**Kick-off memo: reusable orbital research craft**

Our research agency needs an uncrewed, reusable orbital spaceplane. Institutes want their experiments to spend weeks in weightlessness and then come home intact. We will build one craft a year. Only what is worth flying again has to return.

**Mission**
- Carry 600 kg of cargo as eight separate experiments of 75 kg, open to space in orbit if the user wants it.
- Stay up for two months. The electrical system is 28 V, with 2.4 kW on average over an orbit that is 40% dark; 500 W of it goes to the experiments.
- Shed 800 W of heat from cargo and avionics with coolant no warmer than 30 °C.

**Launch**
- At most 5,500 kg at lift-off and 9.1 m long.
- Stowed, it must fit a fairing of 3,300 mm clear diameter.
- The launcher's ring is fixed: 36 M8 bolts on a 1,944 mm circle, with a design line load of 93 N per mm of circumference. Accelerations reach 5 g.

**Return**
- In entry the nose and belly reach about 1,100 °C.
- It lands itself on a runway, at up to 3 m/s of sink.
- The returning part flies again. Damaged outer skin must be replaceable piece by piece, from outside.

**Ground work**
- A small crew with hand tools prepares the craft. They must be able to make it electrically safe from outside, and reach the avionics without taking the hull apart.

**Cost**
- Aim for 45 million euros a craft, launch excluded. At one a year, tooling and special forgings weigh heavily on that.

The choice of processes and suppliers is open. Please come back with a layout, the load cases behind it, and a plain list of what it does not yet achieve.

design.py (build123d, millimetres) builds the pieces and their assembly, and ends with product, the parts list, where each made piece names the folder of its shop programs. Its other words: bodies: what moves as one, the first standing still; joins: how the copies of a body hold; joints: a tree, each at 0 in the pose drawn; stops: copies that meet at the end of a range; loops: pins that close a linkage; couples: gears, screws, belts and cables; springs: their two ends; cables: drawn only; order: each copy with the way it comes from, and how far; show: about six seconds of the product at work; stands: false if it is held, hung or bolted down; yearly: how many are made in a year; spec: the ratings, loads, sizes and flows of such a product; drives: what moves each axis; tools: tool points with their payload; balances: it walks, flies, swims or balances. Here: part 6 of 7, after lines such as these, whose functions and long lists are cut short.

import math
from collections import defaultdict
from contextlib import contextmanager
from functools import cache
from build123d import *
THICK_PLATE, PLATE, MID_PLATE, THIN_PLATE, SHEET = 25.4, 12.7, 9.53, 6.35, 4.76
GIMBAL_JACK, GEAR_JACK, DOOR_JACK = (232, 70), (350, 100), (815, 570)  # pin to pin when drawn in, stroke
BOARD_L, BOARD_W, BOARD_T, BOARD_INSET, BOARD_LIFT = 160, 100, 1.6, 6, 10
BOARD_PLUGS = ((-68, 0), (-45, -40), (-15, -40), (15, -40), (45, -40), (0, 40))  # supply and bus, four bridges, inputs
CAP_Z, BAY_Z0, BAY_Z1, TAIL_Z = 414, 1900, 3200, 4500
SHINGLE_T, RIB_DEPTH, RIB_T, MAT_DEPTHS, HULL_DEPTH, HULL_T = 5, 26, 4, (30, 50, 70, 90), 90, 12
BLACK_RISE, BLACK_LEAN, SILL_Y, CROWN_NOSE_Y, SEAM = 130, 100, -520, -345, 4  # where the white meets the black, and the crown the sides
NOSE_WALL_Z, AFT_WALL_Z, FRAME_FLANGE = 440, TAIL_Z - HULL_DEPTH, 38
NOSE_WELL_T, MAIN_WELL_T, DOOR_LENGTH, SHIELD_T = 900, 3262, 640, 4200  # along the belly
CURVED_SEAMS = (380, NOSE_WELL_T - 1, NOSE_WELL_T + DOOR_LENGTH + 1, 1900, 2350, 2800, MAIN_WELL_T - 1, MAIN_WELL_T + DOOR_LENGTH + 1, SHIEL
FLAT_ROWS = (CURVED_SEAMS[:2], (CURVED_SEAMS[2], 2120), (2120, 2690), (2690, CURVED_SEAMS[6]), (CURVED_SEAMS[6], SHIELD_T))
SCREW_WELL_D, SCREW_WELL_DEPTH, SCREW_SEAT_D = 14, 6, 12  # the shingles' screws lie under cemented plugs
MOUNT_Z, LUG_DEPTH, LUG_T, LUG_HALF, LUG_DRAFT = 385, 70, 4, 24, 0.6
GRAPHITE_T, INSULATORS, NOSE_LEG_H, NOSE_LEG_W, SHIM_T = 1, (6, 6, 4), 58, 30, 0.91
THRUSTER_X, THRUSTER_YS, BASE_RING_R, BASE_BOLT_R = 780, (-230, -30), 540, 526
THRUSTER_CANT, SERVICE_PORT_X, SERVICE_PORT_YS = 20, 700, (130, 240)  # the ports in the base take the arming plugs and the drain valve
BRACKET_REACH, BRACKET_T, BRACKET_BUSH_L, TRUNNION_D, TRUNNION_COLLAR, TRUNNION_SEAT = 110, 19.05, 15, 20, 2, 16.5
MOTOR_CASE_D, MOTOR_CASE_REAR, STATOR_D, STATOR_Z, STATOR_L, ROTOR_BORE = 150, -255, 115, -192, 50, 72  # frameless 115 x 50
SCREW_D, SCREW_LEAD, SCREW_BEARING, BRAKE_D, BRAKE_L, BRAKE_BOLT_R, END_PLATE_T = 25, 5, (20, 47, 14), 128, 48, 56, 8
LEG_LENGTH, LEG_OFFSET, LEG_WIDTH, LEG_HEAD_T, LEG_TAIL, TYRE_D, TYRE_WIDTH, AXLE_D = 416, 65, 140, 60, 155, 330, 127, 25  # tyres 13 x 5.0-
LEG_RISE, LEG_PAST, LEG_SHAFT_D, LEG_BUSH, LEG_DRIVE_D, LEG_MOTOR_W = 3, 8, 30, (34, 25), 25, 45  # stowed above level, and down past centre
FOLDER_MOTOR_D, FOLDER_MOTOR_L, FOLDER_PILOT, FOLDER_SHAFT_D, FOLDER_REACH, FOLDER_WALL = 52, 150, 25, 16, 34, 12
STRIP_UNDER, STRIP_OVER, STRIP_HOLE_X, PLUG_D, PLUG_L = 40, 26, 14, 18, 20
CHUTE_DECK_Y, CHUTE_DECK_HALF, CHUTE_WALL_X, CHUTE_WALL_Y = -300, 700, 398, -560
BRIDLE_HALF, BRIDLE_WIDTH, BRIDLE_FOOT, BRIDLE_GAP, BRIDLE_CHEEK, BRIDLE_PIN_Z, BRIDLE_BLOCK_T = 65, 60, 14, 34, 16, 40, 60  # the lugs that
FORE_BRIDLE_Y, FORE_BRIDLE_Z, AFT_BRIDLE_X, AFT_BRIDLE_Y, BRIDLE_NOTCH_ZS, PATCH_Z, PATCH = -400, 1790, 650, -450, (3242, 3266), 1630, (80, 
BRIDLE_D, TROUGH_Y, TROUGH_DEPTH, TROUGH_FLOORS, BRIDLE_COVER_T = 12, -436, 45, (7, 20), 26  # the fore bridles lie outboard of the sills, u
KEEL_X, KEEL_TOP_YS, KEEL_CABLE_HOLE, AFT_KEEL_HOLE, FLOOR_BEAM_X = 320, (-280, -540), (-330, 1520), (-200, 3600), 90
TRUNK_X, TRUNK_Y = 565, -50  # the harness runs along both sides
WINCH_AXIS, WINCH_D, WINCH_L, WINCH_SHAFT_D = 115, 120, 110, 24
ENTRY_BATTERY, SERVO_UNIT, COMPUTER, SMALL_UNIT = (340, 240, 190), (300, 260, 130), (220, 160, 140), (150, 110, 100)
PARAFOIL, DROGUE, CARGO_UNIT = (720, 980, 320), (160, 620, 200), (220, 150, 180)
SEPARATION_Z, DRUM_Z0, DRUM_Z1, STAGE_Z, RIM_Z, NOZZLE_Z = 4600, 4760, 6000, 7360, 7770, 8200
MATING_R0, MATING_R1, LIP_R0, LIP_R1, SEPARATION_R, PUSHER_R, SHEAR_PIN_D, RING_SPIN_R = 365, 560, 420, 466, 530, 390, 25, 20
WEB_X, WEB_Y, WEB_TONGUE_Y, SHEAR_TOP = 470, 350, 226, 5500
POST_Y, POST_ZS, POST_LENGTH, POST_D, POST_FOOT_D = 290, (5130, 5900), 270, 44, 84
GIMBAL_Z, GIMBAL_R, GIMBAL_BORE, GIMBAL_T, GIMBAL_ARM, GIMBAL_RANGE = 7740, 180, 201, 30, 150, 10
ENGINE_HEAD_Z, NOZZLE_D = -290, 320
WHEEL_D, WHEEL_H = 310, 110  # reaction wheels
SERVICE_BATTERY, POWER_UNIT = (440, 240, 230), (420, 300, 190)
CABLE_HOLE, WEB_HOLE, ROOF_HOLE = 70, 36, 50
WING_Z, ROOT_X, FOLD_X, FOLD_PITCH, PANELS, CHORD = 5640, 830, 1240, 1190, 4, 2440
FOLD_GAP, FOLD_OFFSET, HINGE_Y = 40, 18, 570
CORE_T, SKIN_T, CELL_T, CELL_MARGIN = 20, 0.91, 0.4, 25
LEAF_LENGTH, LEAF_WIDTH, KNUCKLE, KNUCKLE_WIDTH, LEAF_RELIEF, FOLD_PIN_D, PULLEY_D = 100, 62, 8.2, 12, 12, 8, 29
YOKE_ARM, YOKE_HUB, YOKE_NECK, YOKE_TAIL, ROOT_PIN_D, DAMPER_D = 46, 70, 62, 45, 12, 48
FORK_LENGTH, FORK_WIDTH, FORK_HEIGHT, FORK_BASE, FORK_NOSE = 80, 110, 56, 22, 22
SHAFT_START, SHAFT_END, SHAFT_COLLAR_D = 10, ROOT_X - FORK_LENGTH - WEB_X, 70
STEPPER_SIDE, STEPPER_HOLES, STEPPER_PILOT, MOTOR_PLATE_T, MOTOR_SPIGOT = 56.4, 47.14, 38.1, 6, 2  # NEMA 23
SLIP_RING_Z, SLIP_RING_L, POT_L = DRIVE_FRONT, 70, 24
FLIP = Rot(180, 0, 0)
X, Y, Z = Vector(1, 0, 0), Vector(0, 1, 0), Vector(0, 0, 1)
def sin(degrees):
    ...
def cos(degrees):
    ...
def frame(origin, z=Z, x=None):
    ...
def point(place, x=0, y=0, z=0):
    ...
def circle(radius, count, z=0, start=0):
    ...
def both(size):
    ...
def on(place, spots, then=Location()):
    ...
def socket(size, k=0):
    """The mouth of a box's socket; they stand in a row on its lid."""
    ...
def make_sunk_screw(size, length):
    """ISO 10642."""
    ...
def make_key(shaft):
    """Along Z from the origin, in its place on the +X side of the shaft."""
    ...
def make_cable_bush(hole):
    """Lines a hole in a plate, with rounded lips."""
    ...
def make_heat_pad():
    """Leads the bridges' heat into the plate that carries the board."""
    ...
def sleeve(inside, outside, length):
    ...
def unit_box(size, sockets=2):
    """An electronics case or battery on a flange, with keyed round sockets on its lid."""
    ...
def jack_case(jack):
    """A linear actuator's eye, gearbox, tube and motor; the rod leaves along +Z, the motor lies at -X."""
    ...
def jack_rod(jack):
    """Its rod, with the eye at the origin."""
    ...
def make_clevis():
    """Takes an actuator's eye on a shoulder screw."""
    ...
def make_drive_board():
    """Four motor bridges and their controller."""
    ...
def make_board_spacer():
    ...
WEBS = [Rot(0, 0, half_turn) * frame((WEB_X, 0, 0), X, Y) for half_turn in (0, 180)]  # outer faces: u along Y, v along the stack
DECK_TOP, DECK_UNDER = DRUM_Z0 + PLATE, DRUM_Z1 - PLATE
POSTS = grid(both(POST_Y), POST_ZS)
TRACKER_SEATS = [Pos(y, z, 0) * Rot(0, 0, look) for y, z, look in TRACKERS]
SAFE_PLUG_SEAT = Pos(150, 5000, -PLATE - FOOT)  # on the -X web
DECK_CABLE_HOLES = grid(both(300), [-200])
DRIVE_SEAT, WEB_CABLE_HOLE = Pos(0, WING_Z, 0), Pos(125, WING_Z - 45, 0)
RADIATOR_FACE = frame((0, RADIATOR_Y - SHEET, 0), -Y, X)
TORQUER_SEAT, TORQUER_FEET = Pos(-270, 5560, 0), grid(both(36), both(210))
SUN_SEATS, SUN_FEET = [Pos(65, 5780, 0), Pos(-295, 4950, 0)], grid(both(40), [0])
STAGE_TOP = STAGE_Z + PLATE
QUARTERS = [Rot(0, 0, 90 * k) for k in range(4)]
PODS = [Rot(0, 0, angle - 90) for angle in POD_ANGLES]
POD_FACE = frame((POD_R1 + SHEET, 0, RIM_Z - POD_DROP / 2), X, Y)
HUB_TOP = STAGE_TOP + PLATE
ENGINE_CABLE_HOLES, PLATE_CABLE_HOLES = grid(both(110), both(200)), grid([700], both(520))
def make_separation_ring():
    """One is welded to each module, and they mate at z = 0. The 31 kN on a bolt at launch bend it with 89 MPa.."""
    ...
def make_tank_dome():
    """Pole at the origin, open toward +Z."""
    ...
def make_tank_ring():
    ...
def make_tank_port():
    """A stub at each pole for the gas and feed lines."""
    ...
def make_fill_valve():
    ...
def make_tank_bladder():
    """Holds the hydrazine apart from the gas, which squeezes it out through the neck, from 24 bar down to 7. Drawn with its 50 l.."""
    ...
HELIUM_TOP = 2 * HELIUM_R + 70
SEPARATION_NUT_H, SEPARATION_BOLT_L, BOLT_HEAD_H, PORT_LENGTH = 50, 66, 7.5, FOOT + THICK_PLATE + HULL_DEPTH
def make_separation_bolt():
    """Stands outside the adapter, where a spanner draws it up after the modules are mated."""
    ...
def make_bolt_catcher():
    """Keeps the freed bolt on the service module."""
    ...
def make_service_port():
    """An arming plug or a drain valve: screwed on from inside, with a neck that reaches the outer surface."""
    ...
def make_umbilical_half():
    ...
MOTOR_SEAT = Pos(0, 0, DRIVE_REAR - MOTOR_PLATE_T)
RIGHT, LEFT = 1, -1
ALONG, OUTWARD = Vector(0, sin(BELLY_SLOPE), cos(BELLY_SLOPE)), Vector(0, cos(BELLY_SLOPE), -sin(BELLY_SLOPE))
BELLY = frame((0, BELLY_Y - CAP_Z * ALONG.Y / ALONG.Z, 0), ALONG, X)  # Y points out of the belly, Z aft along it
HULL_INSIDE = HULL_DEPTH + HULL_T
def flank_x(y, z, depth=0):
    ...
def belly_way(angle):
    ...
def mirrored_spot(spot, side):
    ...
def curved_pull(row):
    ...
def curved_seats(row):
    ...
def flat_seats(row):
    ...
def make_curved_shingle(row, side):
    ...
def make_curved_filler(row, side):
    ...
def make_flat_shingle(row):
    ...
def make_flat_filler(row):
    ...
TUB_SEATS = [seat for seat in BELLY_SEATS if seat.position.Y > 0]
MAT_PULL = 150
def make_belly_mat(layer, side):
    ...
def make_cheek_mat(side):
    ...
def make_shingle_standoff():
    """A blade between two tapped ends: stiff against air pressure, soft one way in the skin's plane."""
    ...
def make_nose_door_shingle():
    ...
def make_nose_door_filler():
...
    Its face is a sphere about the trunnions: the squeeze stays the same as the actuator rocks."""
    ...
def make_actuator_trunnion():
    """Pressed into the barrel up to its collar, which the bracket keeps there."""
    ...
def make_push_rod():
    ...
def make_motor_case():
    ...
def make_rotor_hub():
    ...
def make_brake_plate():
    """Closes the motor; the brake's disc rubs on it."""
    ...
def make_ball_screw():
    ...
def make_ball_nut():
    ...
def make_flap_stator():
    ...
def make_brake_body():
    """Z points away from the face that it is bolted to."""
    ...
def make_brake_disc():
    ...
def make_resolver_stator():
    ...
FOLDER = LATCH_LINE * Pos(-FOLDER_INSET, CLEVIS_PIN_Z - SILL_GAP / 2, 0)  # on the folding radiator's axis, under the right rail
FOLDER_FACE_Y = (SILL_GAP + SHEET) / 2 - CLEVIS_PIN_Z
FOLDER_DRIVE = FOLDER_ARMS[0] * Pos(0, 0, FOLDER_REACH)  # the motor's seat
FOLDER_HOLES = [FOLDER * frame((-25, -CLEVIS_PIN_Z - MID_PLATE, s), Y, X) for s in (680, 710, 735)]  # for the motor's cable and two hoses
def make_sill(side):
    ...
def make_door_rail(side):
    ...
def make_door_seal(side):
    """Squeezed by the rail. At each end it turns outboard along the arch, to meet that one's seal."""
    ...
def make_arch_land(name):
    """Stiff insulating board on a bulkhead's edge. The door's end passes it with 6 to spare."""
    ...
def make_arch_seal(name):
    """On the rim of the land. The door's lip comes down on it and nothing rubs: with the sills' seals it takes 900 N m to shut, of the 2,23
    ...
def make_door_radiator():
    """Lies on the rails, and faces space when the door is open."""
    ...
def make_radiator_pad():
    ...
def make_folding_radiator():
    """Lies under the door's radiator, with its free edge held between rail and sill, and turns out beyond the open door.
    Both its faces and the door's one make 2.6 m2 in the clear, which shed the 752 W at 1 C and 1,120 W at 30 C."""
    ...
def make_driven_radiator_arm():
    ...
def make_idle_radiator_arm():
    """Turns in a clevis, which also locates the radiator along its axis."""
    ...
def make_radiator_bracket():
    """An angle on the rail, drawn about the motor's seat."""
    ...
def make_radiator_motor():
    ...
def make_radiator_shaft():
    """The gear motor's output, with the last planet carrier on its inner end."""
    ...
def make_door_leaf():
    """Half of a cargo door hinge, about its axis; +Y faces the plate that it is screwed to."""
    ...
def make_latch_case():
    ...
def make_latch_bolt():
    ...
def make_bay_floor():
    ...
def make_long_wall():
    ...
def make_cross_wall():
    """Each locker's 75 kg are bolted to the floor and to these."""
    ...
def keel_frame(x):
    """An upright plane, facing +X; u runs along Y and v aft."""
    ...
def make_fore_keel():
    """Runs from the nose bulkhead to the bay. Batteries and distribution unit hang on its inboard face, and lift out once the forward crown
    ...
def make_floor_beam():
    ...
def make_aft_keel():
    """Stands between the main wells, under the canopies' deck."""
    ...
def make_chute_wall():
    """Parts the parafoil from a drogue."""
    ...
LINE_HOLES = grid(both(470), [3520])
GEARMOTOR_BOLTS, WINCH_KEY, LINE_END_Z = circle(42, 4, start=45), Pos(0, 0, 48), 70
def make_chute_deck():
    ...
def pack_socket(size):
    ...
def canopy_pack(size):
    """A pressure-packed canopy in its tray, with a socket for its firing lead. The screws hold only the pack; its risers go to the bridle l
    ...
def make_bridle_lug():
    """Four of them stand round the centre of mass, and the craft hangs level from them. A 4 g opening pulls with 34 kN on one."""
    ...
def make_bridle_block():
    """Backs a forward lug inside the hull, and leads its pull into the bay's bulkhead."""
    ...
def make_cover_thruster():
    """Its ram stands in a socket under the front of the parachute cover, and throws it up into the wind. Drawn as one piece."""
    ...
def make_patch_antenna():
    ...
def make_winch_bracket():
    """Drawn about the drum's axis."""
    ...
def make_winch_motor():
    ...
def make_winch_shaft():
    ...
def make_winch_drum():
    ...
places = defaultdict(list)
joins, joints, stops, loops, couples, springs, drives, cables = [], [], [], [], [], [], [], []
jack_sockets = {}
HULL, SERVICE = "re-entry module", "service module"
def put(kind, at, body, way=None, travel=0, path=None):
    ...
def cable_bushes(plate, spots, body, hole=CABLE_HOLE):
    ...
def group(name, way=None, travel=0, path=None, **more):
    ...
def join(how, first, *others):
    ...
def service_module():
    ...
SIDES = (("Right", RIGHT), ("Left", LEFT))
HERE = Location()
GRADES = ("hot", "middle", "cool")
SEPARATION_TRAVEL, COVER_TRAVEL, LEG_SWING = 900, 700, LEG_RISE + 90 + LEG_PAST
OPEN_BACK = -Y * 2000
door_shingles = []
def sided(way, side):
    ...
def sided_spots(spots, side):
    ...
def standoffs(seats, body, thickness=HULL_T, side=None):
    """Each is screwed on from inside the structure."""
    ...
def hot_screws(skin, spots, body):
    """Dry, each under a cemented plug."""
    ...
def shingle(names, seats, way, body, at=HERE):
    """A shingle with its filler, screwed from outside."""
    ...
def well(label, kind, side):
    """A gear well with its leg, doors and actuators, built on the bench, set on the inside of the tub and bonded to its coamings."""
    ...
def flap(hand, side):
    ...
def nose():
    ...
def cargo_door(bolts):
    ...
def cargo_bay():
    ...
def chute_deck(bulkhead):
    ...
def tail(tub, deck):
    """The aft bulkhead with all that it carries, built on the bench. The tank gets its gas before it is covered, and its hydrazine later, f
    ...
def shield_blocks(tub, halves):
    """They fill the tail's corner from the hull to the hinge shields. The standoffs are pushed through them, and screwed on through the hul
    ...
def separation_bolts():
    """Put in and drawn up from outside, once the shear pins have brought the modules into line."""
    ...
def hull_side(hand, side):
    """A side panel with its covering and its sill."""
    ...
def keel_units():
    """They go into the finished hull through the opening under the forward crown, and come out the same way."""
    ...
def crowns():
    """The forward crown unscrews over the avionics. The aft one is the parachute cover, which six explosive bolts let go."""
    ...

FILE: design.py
def reentry_module():
    tub = put("Hull tub", HERE, HULL)
    for hand, side in SIDES:
        below = tub
        for grade in GRADES[::-1]:
            join("glue", below, below := put(f"{hand} {grade} mat", HERE, HULL, sided(belly_way(MAT_PULL), side), 200))
        standoffs(sided_spots(TUB_SEATS, side), HULL, side=OPEN_BACK)
    join("glue", tub, *(put(f"{name} well seal", HERE, HULL, OUTWARD, 200) for name in ("Nose", "Right", "Left")))
    front = put("Nose bulkhead", HERE, HULL, -Z, 20)
    nose()
    frames = [put("Fore bay bulkhead", HERE, HULL, -Y, 400)]
    floor, beams = cargo_bay()
    frames.append(put("Aft bay bulkhead", HERE, HULL, -Y, 1300))
    join("glue", floor, *frames)
    for label, kind, side in (("nose", "nose", RIGHT), ("right main", "main", RIGHT), ("left main", "main", LEFT)):
        join("glue", tub, *well(label, kind, side))
    join("glue", frames[1], "Gear block-1", "Gear block-2")
    for hand, side in SIDES:
        with group(f"{hand.lower()} keel", -Y, 900):
            cable_bushes(keel := put("Fore keel", keel_frame(side * KEEL_X), HULL), [keel_frame(side * KEEL_X + PLATE / 2) * Pos(*KEEL_CABLE_HOLE, 0)], HULL)
        join("glue", keel, front, frames[0])
    deck, keel = chute_deck(frames[1])
    ends, cleats = tail(tub, deck)
    join("glue", tub, front, *frames, *beams, keel, *ends)
    join("glue", deck, *ends)
    shield_blocks(tub, ends)
    flanks, bolts = zip(*(hull_side(hand, side) for hand, side in SIDES))
    for flank, end, (_, side) in zip(flanks, ends, SIDES):
        join("glue", flank, tub, *frames, end, *cleats["side", side], *cleats["flank", side])
    for name, bulkhead in zip(("Fore", "Aft"), frames):
        join("glue", put(f"{name} arch land", HERE, HULL, -Y, 400), bulkhead, put(f"{name} arch seal", HERE, HULL, -Y, 400))
    keel_units()
    cargo_door(bolts[0])
    crowns()
    for door in door_shingles:
        shingle(*door)
    for row in range(len(FLAT_ROWS)):
        shingle((f"Flat shingle {row + 1}", f"Flat filler {row + 1}"), flat_seats(row), OUTWARD, HULL)
    for hand, side in SIDES:
        for row in range(len(CURVED_SEAMS) - 1):
            shingle((f"{hand} shingle {row + 1}", f"{hand} filler {row + 1}"), sided_spots(curved_seats(row), side), sided(belly_way(curved_pull(row)), side), HULL)
        hot_screws(put(f"{hand} hinge shield", HERE, HULL, SHIELD_PULL, 300), sided_spots(SHIELD_SINKS, side), HULL)
        flap(hand, side)


# ---------------------------------------------------------------- cables, lines and pipes
POWER, SIGNAL, PIPE, ROPE = "orange rubber", "white rubber", "stainless steel", "#c9b458 plastic"


def cable(d, finish, body, *way):
    """A run with rounded corners. A name among them says which body carries those that follow."""
    corners = []
    for item in way:
        if isinstance(item, str):
            body = item
        else:
            corners.append((body, Vector(item)))
    legs = [b - a for (_, a), (_, b) in zip(corners, corners[1:])]
    through = [[*corners[0], legs[0].normalized()]]
    rooms = [leg.length * (0.48 if 0 < k < len(legs) - 1 else 0.9) for k, leg in enumerate(legs)]
    for (owner, at), before, after, *room in zip(corners[1:], legs, legs[1:], rooms, rooms[1:]):
        reach = min(6 * d, *room)
        through += [[owner, at + leg.normalized() * reach * way, leg.normalized()] for leg, way in ((before, -1), (after, 1))]
    cables.append({"d": d, "finish": finish, "through": [*through, [*corners[-1], legs[-1].normalized()]]})


def out_of(spot, length=70):
    return point(spot), point(spot, z=length)


def into(spot, length=70):
    return out_of(spot, length)[::-1]


def plug(kind, size, k=0, copy=0):
    return places[kind][copy] * socket(size, k)


def terminal(copy, k):
    """On a drive board: 0 takes supply and bus, 1 to 4 are the bridges, 5 reads switches and potentiometers."""
    return places["Drive board"][copy] * Pos(*BOARD_PLUGS[k], BOARD_T + 10)


def to_jack(name, last, length=45):
    """From the last corner to the nearer of an actuator's two sockets."""
    return last, f"{name} case", *into(min(jack_sockets[name], key=lambda mouth: (mouth.position - Vector(last)).length), length)


def wing_cables(side, base):
    """It lies along each hinge's axis for a stretch, and twists there. Sheathed pull cables tie each pulley to the next."""
    links = [f"{side} wing hub", f"{side} yoke", *(f"{side} panel {k + 1}" for k in range(PANELS))]
    at, back = base * Pos(0, 0, WING_Z), -CORE_T / 2 - SKIN_T - 2.5
    folds = [(FOLD_X + k * FOLD_PITCH, FOLD_OFFSET * (-1) ** (k + 1)) for k in range(PANELS)]
    flange = WEB_X + SHAFT_END - 22
    way = [point(at, WEB_X + SLIP_RING_Z + SLIP_RING_L + POT_L, -39), point(at, flange, -39), point(at, flange, -85), point(at, ROOT_X, -85),
           links[1], point(at, ROOT_X, -190), point(at, ROOT_X + 70, -190, back)]
    for k, (x, z) in enumerate(folds):
        (y0, y1), clear = (-200, -360)[::(-1) ** k], 60 if z < 0 else 0
        way += [point(at, x - clear, y0, back), point(at, x, y0, z), links[k + 2], point(at, x, y1, z), point(at, x + clear, y1, back)]
    cable(3, "#8a6a3a plastic", links[0], *way, point(at, folds[-1][0] + FOLD_PITCH / 2, -200, back))

    def leaving(x, y, z, r, way, strand):
        """From its anchor on a pulley to the back of the link beside it."""
        if z < 0:
            return [(x + way * r * sin(20), y, z + r * cos(20)), (x + way * 17, y, back - 1), (x + way * 90, y, back - 1)] if strand > 0 else [(x, y, z - r), (x + way * 90, y, back - 2)]
        return [(x + way * strand * r, y, z), (x + way * strand * r, y, min(z - r - 4, back - 2) if strand < 0 else back), (x + way * 90, y, back - 1 + strand)]
    for k, (start, end) in enumerate(zip([(ROOT_X, 0), *folds], folds)):
        y, r = (HINGE_Y - LEAF_WIDTH / 2 - 5) * (-1) ** k, PULLEY_D / 2 - 2.2
        for strand in (1, -1):
            near = leaving(start[0], y if k else FORK_WIDTH / 2 + 40, start[1], r if k else DAMPER_D / 2 + 1, 1, strand)
            near, far = ([point(at, *corner) for corner in run] for run in (near, leaving(end[0], y, end[1], r, -1, strand)))
            cable(1.5, PIPE, links[k], near[0], links[k + 1], *near[1:], *far[:0:-1], links[k + 2], far[0])


def service_cables():
    def bus(k, length=90):
        return out_of(plug("Power unit", POWER_UNIT, k), length)
    front, over, high = bus(0)[1].Y, SHEAR_TOP + 70, DRUM_Z1 + 650
    left_hole, right_hole = (hole.position for hole in DECK_CABLE_HOLES)
    cable(14, POWER, SERVICE, *bus(0), (-180, front, over), (-190, 300, over), point(plug("Service battery", SERVICE_BATTERY, 0, 1)))
    cable(14, POWER, SERVICE, *bus(1), point(plug("Service battery", SERVICE_BATTERY, 1)))
    for k, (web, side) in enumerate(zip(WEBS, (RIGHT, LEFT))):
        hole, drive_seat, copy, x = web * WEB_CABLE_HOLE, web * DRIVE_SEAT, 3 + k, side * 300
        start = bus((8, 2)[k])
        cable(8, POWER, SERVICE, *start, (start[1].X, front, over + 25), (x, front + 60, over + 25), point(hole, z=-110), point(hole, z=45), point(drive_seat, 62, -62, 95),
              point(drive_seat, 66, -66, SLIP_RING_Z + 10), point(drive_seat, 38, -38, SLIP_RING_Z + 45))
        cable(4, SIGNAL, SERVICE, *out_of(terminal(copy, 5), 40), point(hole, 0, 10, -60), point(hole, 0, 10, 45), point(drive_seat, 68, -52, 95),
              point(drive_seat, 68, -52, SLIP_RING_Z + SLIP_RING_L + 11), point(drive_seat, 41, -32, SLIP_RING_Z + SLIP_RING_L + 11))
        for post in on(web, POSTS, Pos(0, POST_D / 2 + 3, 0)):
            cable(4, SIGNAL, SERVICE, *start, (start[1].X, front, over + 35), (x, front + 60, over + 35), point(hole, 8, 0, -110), point(hole, 8, 0, 25),
                  point(web, WEB_CABLE_HOLE.position.X + 8, post.position.Z, 25), point(post, z=25), point(post, z=POST_LENGTH))
        start = bus((7, 3)[k])
        cable(8, POWER, SERVICE, *start, (start[1].X, front, WING_Z + 130), (x, front + 80, WING_Z + 130), *into(terminal(copy, 0), 140))
        for phase in (1, 2):
            cable(4, SIGNAL, SERVICE, *out_of(terminal(copy, phase), 50), *into(drive_seat * MOTOR_SEAT * frame((12 * phase - 18, STEPPER_SIDE / 2, -48), Y), 60))
        lane, (top, name) = (right_hole, left_hole)[k], ((ENGINE_CABLE_HOLES[3], "yaw actuator"), (ENGINE_CABLE_HOLES[1], "pitch actuator"))[k]
        cable(6, SIGNAL, SERVICE, *out_of(terminal(copy, 3), 90), lane + Z * (DECK_UNDER - 130), lane + Z * high, top.position + Z * (high + 400), *to_jack(name, top.position + Z * (HUB_TOP + 70)))
        start, pod = bus((10, 4)[k]), PODS[(2, 0)[k]] * POD_FACE
        way = point(QUARTERS[(0, 2)[k]] * PLATE_CABLE_HOLES[k])
        cable(8, SIGNAL, SERVICE, *start, (start[1].X, front, over + 60), lane - Y * 18 + Z * (DECK_UNDER - 200), lane - Y * 18 + Z * (DRUM_Z1 + 250), way + Z * (STAGE_Z - 200), way + Z * (STAGE_TOP + 150), *into(pod * FLIP, 110))
    for k, (seat, way) in enumerate(zip(places["Reaction wheel case"], ([(0, front, over), (0, 61, over)], [(200, front, 5370)], [(-200, front, 5370)], [(0, front, WING_Z + 100)]))):
        cable(6, POWER, SERVICE, *bus(5, 60), *way, *into(seat * (frame((0, -WHEEL_D / 2, 55), -Y) if k == 0 else Pos(0, 0, WHEEL_H))))
    for seat in on(WEBS[0], TRACKER_SEATS):
        cable(5, SIGNAL, SERVICE, *bus(9), (144, front, over - 25), (260, front + 120, over - 25), (260, seat.position.Y, over - 25), *into(seat * FLIP, WEB_X - 260))
    for seat in on(RADIATOR_FACE, [TORQUER_SEAT, *SUN_SEATS]):
        cable(4, SIGNAL, SERVICE, *bus(6, 200), *into(seat * FLIP))
    lane, way = left_hole + Y * 18, point(QUARTERS[3] * PLATE_CABLE_HOLES[0])
    cable(5, SIGNAL, SERVICE, *bus(4, 120), (-36, front - 30, over + 90), lane + Z * (DECK_UNDER - 200), lane + Z * (DRUM_Z1 + 250), (-320, -440, high), way + Z * (STAGE_Z - 200),
          way + Z * (STAGE_TOP + 350), (-200, -950, STAGE_TOP + 350), *into(PODS[1] * POD_FACE * FLIP, 90))
    engine, lane = Pos(0, 0, GIMBAL_Z + ENGINE_HEAD_Z - 100) * FLIP, right_hole + Y * 18
    cable(6, SIGNAL, SERVICE, *bus(10, 120), (180, front - 30, over + 90), lane + Z * (DECK_UNDER - 200), lane + Z * high, (60, -60, STAGE_Z - 350), "engine", *into(engine))
    lane, valve = right_hole + X * 18, DRUM_Z1 + HELIUM_TOP
    cable(4, SIGNAL, SERVICE, *bus(10, 105), (180, front - 15, over + 110), lane + Z * (DECK_UNDER - 200), lane + Z * (valve - 20), *into(frame((15, 0, valve - 15), X), 120))
    umbilical, low = places["Umbilical half"][1] * Pos(0, 0, 45), DRUM_Z0 - 25
    cable(12, POWER, SERVICE, *bus(9, 130), (144, front - 40, 5110), right_hole + Z * 5060, right_hole + Z * low, *into(umbilical, 45))
    cable(4, SIGNAL, SERVICE, *bus(3, 130), (-300, front - 40, 5110), *into(WEBS[1] * SAFE_PLUG_SEAT * FLIP, 110))
    ports = places["Tank port"][2:]
    for k, quarter in enumerate(QUARTERS):  # helium goes in at the nose end of each tank, and thrust settles the propellant at the other
        fore, aft = sorted(ports[2 * k:2 * k + 2], key=lambda port: port.position.Z)
        cable(6, PIPE, SERVICE, (0, 0, valve), (0, 0, valve + 40), point(quarter, 300, 0, valve + 40), *into(fore * Pos(0, 0, 18), 50))
        hole, top = ENGINE_CABLE_HOLES[(3, 1, 0, 2)[k]].position * 1.06, aft.position.Z + 55
        drop = point(quarter, 340, 130)
        cable(8, PIPE, SERVICE, *out_of(aft * Pos(0, 0, 18), 37), point(quarter, 520, 50, top - 10), drop + Z * (top - 200), drop + Z * (HUB_TOP + 90), hole + Z * (HUB_TOP + 70), hole + Z * (STAGE_Z - 220),
              "engine", *into(engine * Pos(0.17 * hole.X, -0.17 * hole.Y, 0), 120))
    for pod, side in ((PODS[0], LEFT), (PODS[2], RIGHT)):  # the fuel tank between them feeds both thruster clusters
        cable(6, PIPE, SERVICE, *out_of(aft * Pos(0, 0, 18), 37), (side * 450, -700, top - 30), *into(pod * POD_FACE * Pos(0, 7.5, 0) * FLIP, 130))


COIL_Y, COIL_ZS = RAIL_Y - MID_PLATE - SHEET - 4, (BAY_Z0 + 265, BAY_Z1 - 70)
DOOR_LOOP = [Vector(*corner) for corner in ((-470, 40, COIL_ZS[0] - 100), (-480, -430, COIL_ZS[0]), (-470, -470, COIL_ZS[1] - 150), (-420, -430, COIL_ZS[1] - 100))]  # slack for the door's hinge
DOOR_ENTRY = [Vector(-340, COIL_Y + drop, COIL_ZS[0] - 15) for drop in (70, 0)]

def reentry_cables():
    def bus(k, length=90):
        return out_of(plug("Distribution unit", SERVO_UNIT, k), length)

    def servo(k, length=70):
        return out_of(plug("Servo controller", SERVO_UNIT, k), length)

    def trunk(side, lane, end):
        """From the distribution unit aft through the bulkheads, in one of the lanes that share their holes."""
        x, y = side * TRUNK_X + 22 * sin(60 * lane), TRUNK_Y - 22 * cos(60 * lane)
        return *spine, *((side * (KEEL_X + out), *KEEL_CABLE_HOLE) for out in (-90, 190)), (x * 0.97, y, 1520), (x, y, FRAME_ZS["fore"] - 60), (x, y, end)
    spine = [(60, -400, 720), (60, -400, 1440)]  # under the forward crown, over the avionics
    umbilical, hole = places["Umbilical half"][0] * Pos(0, 0, 45), BASE_CABLE_HOLE.position
    cable(12, POWER, HULL, *bus(7), *trunk(RIGHT, 0, AFT_WALL_Z - 75), hole + Z * (AFT_WALL_Z - 70), hole + Z * (AFT_WALL_Z + 80), *into(umbilical, 35))
    nuts = circle(SEPARATION_R, 24, SEPARATION_Z - THICK_PLATE - SEPARATION_NUT_H - 2)[:21]
    cable(4, SIGNAL, HULL, *bus(7), *trunk(RIGHT, 1, AFT_WALL_Z - 90), hole + (8, 0, AFT_WALL_Z - 80), hole + (8, 0, AFT_WALL_Z + 95), point(NUT_LEAD_HOLE, z=-40), point(NUT_LEAD_HOLE, z=35), *map(point, nuts))
    drain, *plugs = on(HERE, places["Drain valve"] + places["Arming plug"][:3], FLIP)
    cable(8, PIPE, HULL, *out_of(places["Tank port"][0] * Pos(0, 0, 18), 55), (-250, 50, 4090), (-SERVICE_PORT_X, 60, 4150), *into(drain))
    for side, seat in zip((LEFT, RIGHT), plugs):
        cable(6, SIGNAL, HULL, *bus(6), *trunk(side, 2, 4050), (side * SERVICE_PORT_X, 30, 4220), *into(seat))
    cable(6, SIGNAL, HULL, *servo(3), (220, 0, 4000), (600, 200, 4050), *into(plugs[2]))
    for k, (_, side) in enumerate(SIDES):
        cable(14, POWER, HULL, *bus(k), *spine, (side * 30, -400, 1700), *into(plug("Entry battery", ENTRY_BATTERY, 0, 2 + k), 80))
    for kind, size, copy in (("Flight computer", COMPUTER, 0), ("Flight computer", COMPUTER, 1), *((kind, SMALL_UNIT, 0) for kind, *_ in ROOF_UNITS["nose"][2:])):
        cable(6, SIGNAL, HULL, *bus(2), spine[0], (20, -400, 1200), *into(plug(kind, size, 0, copy), 60 if size == COMPUTER else 110))
    cable(8, POWER, HULL, *bus(2), spine[0], (20, -400, 1200), *into(terminal(0, 0), 200))
    for kind in ("Navigation receiver", "Radio"):
        for (_, side), patch in zip(SIDES, places["Hull antenna"]):
            cable(2.5, SIGNAL, HULL, *out_of(plug(kind, SMALL_UNIT, 1), 50), *((side * (KEEL_X + x), *KEEL_CABLE_HOLE) for x in both(60)), *into(patch * FLIP, 45))
    foot = MOUNTS[0] * Pos(46, 0, SHIM_T + 5.3 - RING_DEPTH)  # a thermocouple, tied down on a standoff
    cable(3, SIGNAL, HULL, *out_of(plug("Flight computer", COMPUTER, 1, 1), 50), (60, -120, NOSE_WALL_Z + 150), (60, -120, NOSE_WALL_Z - 15), point(foot, 0, NOSE_WALL_Z - 15 - MOUNT_Z, 6), point(foot))
    cable(8, POWER, HULL, *bus(3), *trunk(RIGHT, 4, BAY_Z0 + 30), (300, 40, BAY_Z0 + 50), *into(plug("Cargo service unit", CARGO_UNIT), 96))
    cable(6, SIGNAL, HULL, *bus(4), *trunk(RIGHT, 5, BAY_Z1 + 150), (230, -215, 3560), *servo(0)[::-1])
    wells = (("nose", RIGHT, ("left nose door", "right nose door")), ("main", RIGHT, ("right main door",)), ("main", LEFT, ("left main door",)))
    for copy, (kind, side, names) in enumerate(wells):
        hole = BELLY * Pos(0, 0, WELLS[kind][0] + DOOR_LENGTH / 2) * ROOF * mirrored_spot(ROOF_HOLES[kind], side)
        name, head = ("nose leg", "right main leg", "left main leg")[copy], places["Leg head"][copy]
        under = point(hole, z=-50), point(head, 30 * side, -225, -110)
        cable(6, SIGNAL, HULL, *out_of(terminal(copy, 1), 60), point(hole, z=70), *under, *into(places["Leg motor"][copy] * LEG_MOTOR_PLUG, 50))
        cable(4, SIGNAL, HULL, *out_of(terminal(copy, 4), 60), point(hole, z=70), *under, *into(places["Leg lock case"][copy] * LOCK_PLUG, 150))
        start = [*bus(2), spine[0], (20, -400, 1200)] if kind == "nose" else [*servo(3), (220, -200, 3720), *((x, *AFT_KEEL_HOLE) for x in both(-90) if side == LEFT)]
        down, round_pivot, slack, fork = ([point(head, x * side, y, z) for x, y, z in run] for run in (
            [(30, -215, 30), (30, 44, 48)], [(30, 38, -80), (54, -20, -85), (54, -125, -85)], [(30, -125, -170), (30, -215, -190)], [(30, -125, -215), (98, -125, -260)]))
        run = [*start, point(hole, z=90), *under, *down, name, *round_pivot]
        cable(4, POWER, HULL, *run, *slack, f"{name} strut", *fork, point(head, 98 * side, -125, -LEG_LENGTH - 40), *into(places["Wheel brake"][copy] * WHEEL_BRAKE_PLUG, 30))
        cable(4, SIGNAL, HULL, *run, *into(head * OLEO * DAMPER_PLUG, 45))
        if kind == "nose":
            cable(2.5, SIGNAL, HULL, *out_of(plug("Radar altimeter", SMALL_UNIT, 1), 50), point(hole, z=160), *into(places["Altimeter antenna"][0] * frame((0, -PATCH[1] / 2, 7), -Y), 45))
        for k, name in enumerate(names):
            cable(6, SIGNAL, HULL, *out_of(terminal(copy, k + 2), 60), point(hole, z=70), *to_jack(f"{name} actuator", point(hole, z=-40), 40))
    for seat in places["Latch case"]:
        cable(4, SIGNAL, HULL, *out_of(terminal(1, 3), 90), (TRUNK_X, TRUNK_Y, BAY_Z1 + 100), (TRUNK_X, TRUNK_Y, seat.position.Z), *into(seat * frame((22, 60, 25), X), 35))
    cable(6, SIGNAL, HULL, *out_of(terminal(2, 3), 90), (-TRUNK_X, TRUNK_Y, BAY_Z1 + 100), (-TRUNK_X, TRUNK_Y, BAY_Z0 + 90), *to_jack("cargo door actuator", (-60, 100, BAY_Z0 + 80)))
    cable(4, SIGNAL, HULL, *bus(3), *trunk(LEFT, 4, BAY_Z0 + 60), *(corner + X * 10 for corner in DOOR_LOOP), "cargo door", *(corner + X * 15 for corner in DOOR_ENTRY),
          *into(FOLDER_HOLES[0] * FLIP, 22), *into(FOLDER_DRIVE * Pos(0, 0, FOLDER_MOTOR_L), 60))
    for k, (hand, side) in enumerate(SIDES):
        label = hand.lower()
        cable(8, POWER, HULL, *bus(5), *trunk(side, 3, BAY_Z1 + 100), *into(terminal(1 + k, 0), 90))
        studs = crown_spots("aft")[3 * k:3 * k + 3]
        firing, drogue, parafoil = [*bus(4), *trunk(side, 1, BAY_Z1 + 80), (side * 740, -200, 3310), (side * 730, -390, 3310)], places["Drogue pack"][k], places["Parafoil pack"][0]
        cable(4, SIGNAL, HULL, *firing, *sorted((point(stud, z=-18) for stud in studs), key=lambda at: at.Z))
        cable(4, SIGNAL, HULL, *firing, *into(places["Cover thruster"][1 - k] * frame((side * 22, 0, 60), X * side), 50))
        cable(4, SIGNAL, HULL, *firing, (side * 600, -370, 3560), *into(drogue * pack_socket(DROGUE), 40))
        cable(4, SIGNAL, HULL, *firing, *((side * (CHUTE_WALL_X + x), -360, BAY_Z1 + 26) for x in both(-60)), *into(parafoil * pack_socket(PARAFOIL), 50))
        fore, aft = (point(places["Bridle lug"][copy], z=BRIDLE_PIN_Z) for copy in (2 + k, 1 - k))
        notch, lid = sum(BRIDLE_NOTCH_ZS) / 2, CHUTE_WALL_Y - 10
        run = [point(FORE_BRIDLE, BRIDLE_WIDTH / 2 + BRIDLE_D, y, BRIDLE_PIN_Z) for y in (0, 45)]
        run += [trough_point(z) + Vector(1, -1) * (BRIDLE_D / 2 + 0.5) for z in (LUG_HOLLOW_ZS[1] - 12, BAY_Z0, notch - 40, notch)]
        run += [Vector(flank_x(SILL_Y, notch, depth), SILL_Y + 16, notch) for depth in (HULL_DEPTH - 20, HULL_INSIDE + 20)]
        cable(BRIDLE_D, ROPE, HULL, fore, *(sided(at, side) for at in run), (side * (CHUTE_WALL_X + 50), lid, notch), (side * 280, lid, notch + 20), point(parafoil, side * 270, -PARAFOIL[1] / 2, 240))
        cable(BRIDLE_D, ROPE, HULL, aft, aft - Y * 60, (side * (CHUTE_WALL_X + 40), lid, aft.Z), (side * 290, lid, aft.Z), point(parafoil, side * 270, PARAFOIL[1] / 2, 240))
        cable(BRIDLE_D, ROPE, HULL, aft, aft - Z * 45, point(drogue, 0, DROGUE[1] / 2, 120))
        apex = point(drogue, z=DROGUE[2])  # the extraction line: once its riser is cut, the drogue lifts the parafoil's bag out by it
        cable(BRIDLE_D, ROPE, HULL, apex, (apex.X - side * 20, lid - 15, apex.Z), point(parafoil, side * 330, 150, PARAFOIL[2] + 12), point(parafoil, side * 60, 150, PARAFOIL[2] + BRIDLE_D / 2))
        behind = [(200, 250, 4130)] + [(-200, 250, 4130)] * k
        cable(14, POWER, HULL, *servo(7 - k, 60), (215, 130 if k else 60, 4000), *(behind if k else [(340, 60, 4070)]), *into(plug("Entry battery", ENTRY_BATTERY, 0, 1 - k), 90 if k else 140))
        at = frame(sided(TRUNNION, side), Z, Y)
        for d, finish, spot in ((10, POWER, Pos(-MOTOR_CASE_D / 2, 0, SCREW_BEARING_ZS[1] - 9)), (4, POWER, Pos(-BRAKE_D / 2, 0, BRAKE_Z - BRAKE_L / 2)), (4, SIGNAL, Pos(-31, 0, BRAKE_Z - BRAKE_L - 9))):
            cable(d, finish, HULL, *servo(5 - k), (220, 0, 4000), *behind, f"{label} flap actuator", *into(at * spot * Rot(0, -90, 0), 110))
        cable(10, POWER, HULL, *servo(1 + k), (220, -200, 3720), (90, *AFT_KEEL_HOLE), *([(-90, *AFT_KEEL_HOLE)] * k), *into(places["Winch motor"][k] * Pos(0, 0, -215) * FLIP, 70))
        line = LINE_HOLES[1 - k].position
        cable(4, ROPE, HULL, point(places["Winch drum"][k], z=LINE_END_Z) - Y * (WINCH_D / 2 + 2), (line.X, CHUTE_DECK_Y + 60, line.Y), (line.X, CHUTE_WALL_Y - 30, line.Y), (side * (PARAFOIL[0] / 2 - 18), CHUTE_WALL_Y - 30, line.Y))
        for y in THRUSTER_YS:
            inlet = Pos(side * THRUSTER_X, y, AFT_WALL_Z - 110) * FLIP
            cable(8, PIPE, HULL, *out_of(places["Tank port"][0] * Pos(0, 0, 18), 55), (side * 250, 30, 4090), (side * 720, 10, 4150), *into(inlet))
            cable(4, SIGNAL, HULL, *bus(6), *trunk(side, 2, 4000), (side * 720, TRUNK_Y, 4200), *into(inlet * frame((-30 * side, 0, -30), -X * side), 35))


def coolant_loops():
    """The cargo unit pumps one loop over the folding radiator and the door's, through hoses that hang slack at the hinge, and one over the avionics' plate."""
    def pump(k):
        return out_of(plug("Cargo service unit", CARGO_UNIT, k), 60)

    def over_fold(hole, y, s):
        """A hose lies along the folding radiator's axis for a stretch, and twists there."""
        return [point(hole, -30, 0, -9), point(hole, z=-12), point(hole, z=30), point(hole, 25, -15, 50 + y)], [point(FOLDER, 0, y, s), point(FOLDER, -70, face, s)]
    y, (z0, z1), face = COIL_Y, COIL_ZS, FOLDER_FACE_Y + 4
    (out, onto), (back, off) = over_fold(FOLDER_HOLES[1], 10, 790), over_fold(FOLDER_HOLES[2], -2, 820)
    level = FOLDER.position.Y + face
    lanes = [(150 - 120 * k, level, z) for k in range(5) for z in (z1 - 100, z0 + 70)[::(-1) ** k]]
    folding = [(150, level, 2700), *lanes[1:], (-395, level, z0 + 70), (-480, level, z1), (270, level, z1), (270, level, 2800)]
    coil = [(330 - 132 * k, y, z) for k in range(6) for z in (z0 + 70, z1)[::(-1) ** k]]
    cable(8, PIPE, HULL, *pump(1), *DOOR_LOOP, "cargo door", *DOOR_ENTRY, (-300, y, z0 + 35), (330, y, z0 + 35), (330, y, 2560), *out, "folding radiator", *onto, *folding, *off[::-1],
          "cargo door", *back[::-1], (330, y, 2760), *coil[1:], *(corner - X * 15 for corner in DOOR_ENTRY[::-1]), HULL, *(corner - X * 10 for corner in DOOR_LOOP[::-1]), *pump(2)[::-1])
    roof = BELLY * Pos(0, 0, NOSE_WELL_T + DOOR_LENGTH / 2) * ROOF
    run = [(-TRUNK_X, TRUNK_Y, BAY_Z0 + 50), (-TRUNK_X, TRUNK_Y, 1560), (-KEEL_X - 190, *KEEL_CABLE_HOLE), (60 - KEEL_X, *KEEL_CABLE_HOLE), point(roof, -275, 0, 170)]
    cable(8, PIPE, HULL, *pump(3), *run, *(point(roof, x, v, 4) for x, v in ((-270, 40), (270, 40), (270, -115), (-270, -115))), *(Vector(corner) - Y * 10 for corner in run[::-1]), *pump(4)[::-1])


reentry_module()
with group(SERVICE, Z, 300):
    service_module()
separation_bolts()
joints.insert(0, {"name": "separation", "type": "slide", "on": HULL, "moves": SERVICE, "at": [SEPARATION_R, 0, SEPARATION_Z], "axis": Z, "range": [0, SEPARATION_TRAVEL],
                  "holds_by": ["Separation nut-1", "Separation bolt-1"]})
for label, half_turn in (("right", 0), ("left", 180)):
    wing_cables(label, Rot(0, 0, half_turn))
service_cables()
reentry_cables()
coolant_loops()


if __name__ == "__main__":
    assembly = Compound(children=[
        *[at * make_hull_tub() for at in places["Hull tub"]],  # Hull tub
        *[at * make_belly_mat(2, RIGHT) for at in places["Right cool mat"]],  # Right cool mat
        *[at * make_belly_mat(1, RIGHT) for at in places["Right middle mat"]],  # Right middle mat
        *[at * make_belly_mat(0, RIGHT) for at in places["Right hot mat"]],  # Right hot mat
        *[at * make_shingle_standoff() for at in places["Shingle standoff"]],  # Shingle standoff
        *[at * make_belly_mat(2, LEFT) for at in places["Left cool mat"]],  # Left cool mat
        *[at * make_belly_mat(1, LEFT) for at in places["Left middle mat"]],  # Left middle mat
        *[at * make_belly_mat(0, LEFT) for at in places["Left hot mat"]],  # Left hot mat
        *[at * make_well_seal("nose") for at in places["Nose well seal"]],  # Nose well seal
        *[at * make_well_seal("main", RIGHT) for at in places["Right well seal"]],  # Right well seal
        *[at * make_well_seal("main", LEFT) for at in places["Left well seal"]],  # Left well seal
        *[at * make_nose_bulkhead() for at in places["Nose bulkhead"]],  # Nose bulkhead
        *[at * make_nose_ring() for at in places["Nose ring"]],  # Nose ring
        *[at * make_ring_bracket() for at in places["Ring bracket"]],  # Ring bracket
        *[at * make_nose_dome() for at in places["Nose dome"]],  # Nose dome
        *[at * make_nose_shim() for at in places["Nose shim"]],  # Nose shim
        *[at * make_nose_standoff() for at in places["Nose standoff"]],  # Nose standoff
        *[at * make_nose_cap() for at in places["Nose cap"]],  # Nose cap
        *[at * make_nose_insulation(0) for at in places["Outer nose insulation"]],  # Outer nose insulation
        *[at * make_nose_insulation(1) for at in places["Inner nose insulation"]],  # Inner nose insulation
        *[at * sleeve(6.6, 18, GRAPHITE_T) for at in places["Graphite washer"]],  # Graphite washer
        *[at * insulator(INSULATORS[0]) for at in places["Lug insulator"]],  # Lug insulator
        *[at * make_disc_springs() for at in places["Disc springs"]],  # Disc springs
        *[at * make_nose_seal() for at in places["Nose seal"]],  # Nose seal
        *[at * make_bay_bulkhead("fore") for at in places["Fore bay bulkhead"]],  # Fore bay bulkhead
        *[at * make_bay_floor() for at in places["Bay floor"]],  # Bay floor
        *[at * make_floor_beam() for at in places["Floor beam"]],  # Floor beam
        *[at * make_clevis() for at in places["Clevis"]],  # Clevis
        *[at * unit_box(CARGO_UNIT, 5) for at in places["Cargo service unit"]],  # Cargo service unit
        *[at * make_long_wall() for at in places["Long bay wall"]],  # Long bay wall
        *[at * make_cross_wall() for at in places["Cross bay wall"]],  # Cross bay wall
        *[at * make_well_roof("nose") for at in places["Nose well roof"]],  # Nose well roof
        *[at * make_cable_bush(ROOF_HOLE) for at in places["Cable bush 50"]],  # Cable bush 50
        *[at * unit_box(COMPUTER, 5) for at in places["Flight computer"]],  # Flight computer
        *[at * unit_box(SMALL_UNIT) for at in places["Inertial unit"]],  # Inertial unit
        *[at * unit_box(SMALL_UNIT) for at in places["Navigation receiver"]],  # Navigation receiver
        *[at * unit_box(SMALL_UNIT) for at in places["Radio"]],  # Radio
        *[at * unit_box(SMALL_UNIT) for at in places["Radar altimeter"]],  # Radar altimeter
        *[at * make_patch_antenna() for at in places["Altimeter antenna"]],  # Altimeter antenna
        *[at * make_heat_pad() for at in places["Heat pad"]],  # Heat pad
        *[at * make_board_spacer() for at in places["Board spacer"]],  # Board spacer
        *[at * make_drive_board() for at in places["Drive board"]],  # Drive board
        *[at * make_well_wall("nose", True) for at in places["Nose well aft wall"]],  # Nose well aft wall
        *[at * make_well_wall("nose", False) for at in places["Nose well front wall"]],  # Nose well front wall
        *[at * make_leg_head() for at in places["Leg head"]],  # Leg head
        *[at * make_damper_cylinder() for at in places["Damper cylinder"]],  # Damper cylinder
        *[at * make_damper_piston() for at in places["Damper piston"]],  # Damper piston
        *[at * make_wheel_fork() for at in places["Wheel fork"]],  # Wheel fork
        *[at * make_wheel() for at in places["Wheel"]],  # Wheel
        *[at * make_wheel_brake() for at in places["Wheel brake"]],  # Wheel brake
        *[at * make_wheel_axle() for at in places["Wheel axle"]],  # Wheel axle
        *[at * make_leg_shaft() for at in places["Leg shaft"]],  # Leg shaft
        *[at * make_leg_bracket() for at in places["Leg bracket"]],  # Leg bracket
        *[at * sleeve(LEG_SHAFT_D + 0.02, *LEG_BUSH) for at in places["Leg bush"]],  # Leg bush
        *[at * make_stop_pin() for at in places["Stop pin"]],  # Stop pin
        *[at * make_leg_motor() for at in places["Leg motor"]],  # Leg motor
        *[at * sleeve(LEG_DRIVE_D, 35, LEG_MOTOR_W) for at in places["Leg motor hub"]],  # Leg motor hub
        *[at * make_leg_lock_case() for at in places["Leg lock case"]],  # Leg lock case
        *[at * make_leg_lock_bolt() for at in places["Leg lock bolt"]],  # Leg lock bolt
        *[at * make_nose_door_panel() for at in places["Nose door panel"]],  # Nose door panel
        *[at * make_door_rib() for at in places["Door rib"]],  # Door rib
        *[at * make_nose_door_mat() for at in places["Nose door cool mat"]],  # Nose door cool mat
        *[at * make_nose_door_mat() for at in places["Nose door middle mat"]],  # Nose door middle mat
        *[at * make_nose_door_mat() for at in places["Nose door hot mat"]],  # Nose door hot mat
        *[at * make_heel_seal() for at in places["Heel seal"]],  # Heel seal
        *[at * make_centre_seal() for at in places["Centre seal"]],  # Centre seal
        *[at * jack_case(GEAR_JACK) for at in places["Gear actuator case"]],  # Gear actuator case
        *[at * jack_rod(GEAR_JACK) for at in places["Gear actuator rod"]],  # Gear actuator rod
        *[at * make_well_side() for at in places["Well side"]],  # Well side
        *[at * make_well_side(True) for at in places["Outer well side"]],  # Outer well side
        *[at * make_well_roof("main") for at in places["Main well roof"]],  # Main well roof
        *[at * make_winch_bracket() for at in places["Winch bracket"]],  # Winch bracket
        *[at * make_winch_motor() for at in places["Winch motor"]],  # Winch motor
        *[at * make_winch_shaft() for at in places["Winch shaft"]],  # Winch shaft
        *[at * make_key(WINCH_SHAFT_D) for at in places["Winch key"]],  # Winch key
        *[at * make_winch_drum() for at in places["Winch drum"]],  # Winch drum
        *[at * make_well_wall("main", True) for at in places["Main well aft wall"]],  # Main well aft wall
        *[at * make_well_wall("main", False) for at in places["Main well front wall"]],  # Main well front wall
        *[at * make_well_wall("main", False, LEFT) for at in places["Left main well front wall"]],  # Left main well front wall
        *[at * make_gear_block() for at in places["Gear block"]],  # Gear block
        *[at * make_main_door_panel(RIGHT) for at in places["Right door panel"]],  # Right door panel
        *[at * make_main_door_mat(2, RIGHT) for at in places["Right door cool mat"]],  # Right door cool mat
        *[at * make_main_door_mat(1, RIGHT) for at in places["Right door middle mat"]],  # Right door middle mat
        *[at * make_main_door_mat(0, RIGHT) for at in places["Right door hot mat"]],  # Right door hot mat
        *[at * make_main_door_panel(LEFT) for at in places["Left door panel"]],  # Left door panel
        *[at * make_main_door_mat(2, LEFT) for at in places["Left door cool mat"]],  # Left door cool mat
        *[at * make_main_door_mat(1, LEFT) for at in places["Left door middle mat"]],  # Left door middle mat
        *[at * make_main_door_mat(0, LEFT) for at in places["Left door hot mat"]],  # Left door hot mat
        *[at * make_bay_bulkhead("aft") for at in places["Aft bay bulkhead"]],  # Aft bay bulkhead
        *[at * make_fore_keel() for at in places["Fore keel"]],  # Fore keel
        *[at * make_cable_bush(CABLE_HOLE) for at in places["Cable bush 70"]],  # Cable bush 70
        *[at * unit_box(ENTRY_BATTERY) for at in places["Entry battery"]],  # Entry battery
        *[at * unit_box(SERVO_UNIT, 8) for at in places["Distribution unit"]],  # Distribution unit
        *[at * make_chute_deck() for at in places["Chute deck"]],  # Chute deck
        *[at * make_aft_keel() for at in places["Aft keel"]],  # Aft keel
        *[at * unit_box(SERVO_UNIT, 8) for at in places["Servo controller"]],  # Servo controller
        *[at * canopy_pack(PARAFOIL) for at in places["Parafoil pack"]],  # Parafoil pack
        *[at * canopy_pack(DROGUE) for at in places["Drogue pack"]],  # Drogue pack
        *[at * make_cover_thruster() for at in places["Cover thruster"]],  # Cover thruster
        *[at * make_chute_wall() for at in places["Chute wall"]],  # Chute wall
        *[at * make_aft_bulkhead() for at in places["Aft bulkhead"]],  # Aft bulkhead
        *[at * make_bulkhead_splice() for at in places["Bulkhead splice"]],  # Bulkhead splice
        *[at * make_cleat("belly") for at in places["Belly cleat"]],  # Belly cleat
        *[at * make_cleat("side") for at in places["Side cleat"]],  # Side cleat
        *[at * make_cleat("flank") for at in places["Flank cleat"]],  # Flank cleat
        *[at * make_cleat("deck") for at in places["Deck cleat"]],  # Deck cleat
        *[at * make_tank_dome() for at in places["Tank dome"]],  # Tank dome
        *[at * make_tank_port() for at in places["Tank port"]],  # Tank port
        *[at * make_tank_bladder() for at in places["Tank bladder"]],  # Tank bladder
        *[at * make_tank_ring() for at in places["Tank ring"]],  # Tank ring
        *[at * make_fill_valve() for at in places["Fill valve"]],  # Fill valve
        *[at * make_tank_cover() for at in places["Tank cover"]],  # Tank cover
        *[at * make_service_port() for at in places["Drain valve"]],  # Drain valve
        *[at * make_vent_screen() for at in places["Vent screen"]],  # Vent screen
        *[at * make_service_port() for at in places["Arming plug"]],  # Arming plug
        *[at * make_bridle_lug() for at in places["Bridle lug"]],  # Bridle lug
        *[at * make_flap_support() for at in places["Flap support"]],  # Flap support
        *[at * make_hinge_race() for at in places["Hinge race"]],  # Hinge race
        *[at * make_hinge_ball() for at in places["Hinge ball"]],  # Hinge ball
        *[at * make_ball_screw() for at in places["Ball screw"]],  # Ball screw
        *[at * make_ball_nut() for at in places["Ball nut"]],  # Ball nut
        *[at * make_push_rod() for at in places["Push rod"]],  # Push rod
        *[at * make_motor_case() for at in places["Motor case"]],  # Motor case
        *[at * make_key(SCREW_TAIL_D) for at in places["Rotor key"]],  # Rotor key
        *[at * make_rotor_hub() for at in places["Rotor hub"]],  # Rotor hub
        *[at * sleeve(ROTOR_BORE, 85.8, STATOR_L) for at in places["Flap rotor"]],  # Flap rotor
        *[at * make_flap_stator() for at in places["Flap stator"]],  # Flap stator
        *[at * make_brake_plate() for at in places["Brake plate"]],  # Brake plate
        *[at * make_brake_body() for at in places["Brake body"]],  # Brake body
        *[at * make_brake_disc() for at in places["Brake disc"]],  # Brake disc
        *[at * make_resolver_stator() for at in places["Resolver stator"]],  # Resolver stator
        *[at * sleeve(SCREW_TAIL_D, 28, 17) for at in places["Resolver rotor"]],  # Resolver rotor
        *[at * make_rod_guide() for at in places["Rod guide"]],  # Rod guide
        *[at * make_rod_seal() for at in places["Rod seal"]],  # Rod seal

        *[at * make_actuator_trunnion() for at in places["Actuator trunnion"]],  # Actuator trunnion
        *[at * make_rod_end() for at in places["Rod end"]],  # Rod end
        *[at * make_trunnion_bracket() for at in places["Trunnion bracket"]],  # Trunnion bracket
        *[at * sleeve(TRUNNION_D + 0.02, TRUNNION_D + 3, BRACKET_BUSH_L) for at in places["Trunnion bush"]],  # Trunnion bush
        *[at * make_entry_thruster() for at in places["Entry thruster"]],  # Entry thruster
        *[at * make_base_ring() for at in places["Base ring"]],  # Base ring
        *[at * make_separation_ring() for at in places["Separation ring"]],  # Separation ring
        *[at * make_separation_bolt() for at in places["Separation bolt"]],  # Separation bolt
        *[at * make_bolt_catcher() for at in places["Bolt catcher"]],  # Bolt catcher
        *[at * make_umbilical_half() for at in places["Umbilical half"]],  # Umbilical half
        *[at * make_hull_side(RIGHT) for at in places["Right hull side"]],  # Right hull side
        *[at * make_bridle_block() for at in places["Bridle block"]],  # Bridle block
        *[at * make_patch_antenna() for at in places["Hull antenna"]],  # Hull antenna
        *[at * make_cheek_mat(RIGHT) for at in places["Right cheek mat"]],  # Right cheek mat
        *[at * make_side_covering(RIGHT) for at in places["Right side covering"]],  # Right side covering
        *[at * make_bridle_cover(RIGHT) for at in places["Right bridle cover"]],  # Right bridle cover
        *[at * make_crown_strip("fore") for at in places["Fore crown strip"]],  # Fore crown strip
        *[at * make_crown_strip("aft") for at in places["Aft crown strip"]],  # Aft crown strip
        *[at * make_sill(RIGHT) for at in places["Right sill"]],  # Right sill
        *[at * make_door_seal(RIGHT) for at in places["Right door seal"]],  # Right door seal
        *[at * make_latch_case() for at in places["Latch case"]],  # Latch case
        *[at * make_latch_bolt() for at in places["Latch bolt"]],  # Latch bolt
        *[at * make_hull_side(LEFT) for at in places["Left hull side"]],  # Left hull side
        *[at * make_cheek_mat(LEFT) for at in places["Left cheek mat"]],  # Left cheek mat
        *[at * make_side_covering(LEFT) for at in places["Left side covering"]],  # Left side covering
        *[at * make_bridle_cover(LEFT) for at in places["Left bridle cover"]],  # Left bridle cover
        *[at * make_sill(LEFT) for at in places["Left sill"]],  # Left sill
        *[at * make_door_seal(LEFT) for at in places["Left door seal"]],  # Left door seal
        *[at * make_arch_land("fore") for at in places["Fore arch land"]],  # Fore arch land
        *[at * make_arch_land("aft") for at in places["Aft arch land"]],  # Aft arch land
        *[at * make_arch_seal("fore") for at in places["Fore arch seal"]],  # Fore arch seal
        *[at * make_arch_seal("aft") for at in places["Aft arch seal"]],  # Aft arch seal
        *[at * make_door_leaf() for at in places["Door leaf"]],  # Door leaf
        *[at * make_hull_crown("door") for at in places["Cargo door skin"]],  # Cargo door skin
        *[at * make_door_rail(RIGHT) for at in places["Right door rail"]],  # Right door rail
        *[at * make_door_rail(LEFT) for at in places["Left door rail"]],  # Left door rail
        *[at * make_crown_covering("door") for at in places["Cargo door covering"]],  # Cargo door covering
        *[at * make_door_radiator() for at in places["Door radiator"]],  # Door radiator
        *[at * make_folding_radiator() for at in places["Folding radiator"]],  # Folding radiator
        *[at * make_driven_radiator_arm() for at in places["Driven radiator arm"]],  # Driven radiator arm
        *[at * make_idle_radiator_arm() for at in places["Idle radiator arm"]],  # Idle radiator arm
        *[at * make_radiator_bracket() for at in places["Radiator bracket"]],  # Radiator bracket
        *[at * make_radiator_pad() for at in places["Radiator pad"]],  # Radiator pad
        *[at * make_radiator_motor() for at in places["Radiator motor"]],  # Radiator motor
        *[at * make_radiator_shaft() for at in places["Radiator shaft"]],  # Radiator shaft
        *[at * make_key(FOLDER_SHAFT_D) for at in places["Radiator key"]],  # Radiator key
        *[at * jack_case(DOOR_JACK) for at in places["Door actuator case"]],  # Door actuator case
        *[at * jack_rod(DOOR_JACK) for at in places["Door actuator rod"]],  # Door actuator rod
        *[at * make_hull_crown("fore") for at in places["Fore hull crown"]],  # Fore hull crown
        *[at * make_crown_covering("fore") for at in places["Fore crown covering"]],  # Fore crown covering
        *[at * sleeve(0, PLUG_D - 0.1, PLUG_L) for at in places["Crown plug"]],  # Crown plug
        *[at * make_hull_crown("aft") for at in places["Aft hull crown"]],  # Aft hull crown
        *[at * make_crown_covering("aft") for at in places["Aft crown covering"]],  # Aft crown covering
        *[at * make_cover_bolt_head() for at in places["Cover bolt head"]],  # Cover bolt head
        *[at * make_cover_bolt_stud() for at in places["Cover bolt stud"]],  # Cover bolt stud
        *[at * make_nose_door_shingle() for at in places["Nose door shingle"]],  # Nose door shingle
        *[at * make_nose_door_filler() for at in places["Nose door filler"]],  # Nose door filler
        *[at * make_sunk_screw(5, 16) for at in places["Shingle screw"]],  # Shingle screw
        *[at * sleeve(0, SCREW_WELL_D - 0.1, SCREW_WELL_DEPTH) for at in places["Shingle plug"]],  # Shingle plug
        *[at * make_main_door_shingle(RIGHT) for at in places["Right door shingle"]],  # Right door shingle
        *[at * make_main_door_filler(RIGHT) for at in places["Right door filler"]],  # Right door filler
        *[at * make_main_door_shingle(LEFT) for at in places["Left door shingle"]],  # Left door shingle
        *[at * make_main_door_filler(LEFT) for at in places["Left door filler"]],  # Left door filler
        *[at * make_flat_shingle(0) for at in places["Flat shingle 1"]],  # Flat shingle 1
        *[at * make_flat_filler(0) for at in places["Flat filler 1"]],  # Flat filler 1
        *[at * make_flat_shingle(1) for at in places["Flat shingle 2"]],  # Flat shingle 2
        *[at * make_flat_filler(1) for at in places["Flat filler 2"]],  # Flat filler 2
        *[at * make_flat_shingle(2) for at in places["Flat shingle 3"]],  # Flat shingle 3
        *[at * make_flat_filler(2) for at in places["Flat filler 3"]],  # Flat filler 3
        *[at * make_flat_shingle(3) for at in places["Flat shingle 4"]],  # Flat shingle 4
        *[at * make_flat_filler(3) for at in places["Flat filler 4"]],  # Flat filler 4
        *[at * make_flat_shingle(4) for at in places["Flat shingle 5"]],  # Flat shingle 5
        *[at * make_flat_filler(4) for at in places["Flat filler 5"]],  # Flat filler 5
        *[at * make_curved_shingle(0, RIGHT) for at in places["Right shingle 1"]],  # Right shingle 1
        *[at * make_curved_filler(0, RIGHT) for at in places["Right filler 1"]],  # Right filler 1
        *[at * make_curved_shingle(1, RIGHT) for at in places["Right shingle 2"]],  # Right shingle 2
        *[at * make_curved_filler(1, RIGHT) for at in places["Right filler 2"]],  # Right filler 2
        *[at * make_curved_shingle(2, RIGHT) for at in places["Right shingle 3"]],  # Right shingle 3
        *[at * make_curved_filler(2, RIGHT) for at in places["Right filler 3"]],  # Right filler 3
        *[at * make_curved_shingle(3, RIGHT) for at in places["Right shingle 4"]],  # Right shingle 4
        *[at * make_curved_filler(3, RIGHT) for at in places["Right filler 4"]],  # Right filler 4
        *[at * make_curved_shingle(4, RIGHT) for at in places["Right shingle 5"]],  # Right shingle 5
        *[at * make_curved_filler(4, RIGHT) for at in places["Right filler 5"]],  # Right filler 5
        *[at * make_curved_shingle(5, RIGHT) for at in places["Right shingle 6"]],  # Right shingle 6
        *[at * make_curved_filler(5, RIGHT) for at in places["Right filler 6"]],  # Right filler 6
        *[at * make_curved_shingle(6, RIGHT) for at in places["Right shingle 7"]],  # Right shingle 7
        *[at * make_curved_filler(6, RIGHT) for at in places["Right filler 7"]],  # Right filler 7
        *[at * make_curved_shingle(7, RIGHT) for at in places["Right shingle 8"]],  # Right shingle 8
        *[at * make_curved_filler(7, RIGHT) for at in places["Right filler 8"]],  # Right filler 8
        *[at * make_shield_block(0, RIGHT) for at in places["Right shield block 1"]],  # Right shield block 1
        *[at * make_shield_block(1, RIGHT) for at in places["Right shield block 2"]],  # Right shield block 2
        *[at * make_shield_block(2, RIGHT) for at in places["Right shield block 3"]],  # Right shield block 3
        *[at * make_shield_block(3, RIGHT) for at in places["Right shield block 4"]],  # Right shield block 4
        *[at * make_hinge_shield(RIGHT) for at in places["Right hinge shield"]],  # Right hinge shield
        *[at * make_base_covering(RIGHT) for at in places["Right base covering"]],  # Right base covering
        *[at * make_body_flap(RIGHT) for at in places["Right flap"]],  # Right flap
        *[at * make_flap_bush() for at in places["Flap bush"]],  # Flap bush
        *[at * make_flap_shaft() for at in places["Flap shaft"]],  # Flap shaft
        *[at * sleeve(*FLAP_WASHER) for at in places["Flap washer"]],  # Flap washer
        *[at * make_castle_nut() for at in places["Castle nut"]],  # Castle nut
        *[at * make_split_pin() for at in places["Split pin"]],  # Split pin
        *[at * make_curved_shingle(0, LEFT) for at in places["Left shingle 1"]],  # Left shingle 1
        *[at * make_curved_filler(0, LEFT) for at in places["Left filler 1"]],  # Left filler 1
        *[at * make_curved_shingle(1, LEFT) for at in places["Left shingle 2"]],  # Left shingle 2
        *[at * make_curved_filler(1, LEFT) for at in places["Left filler 2"]],  # Left filler 2
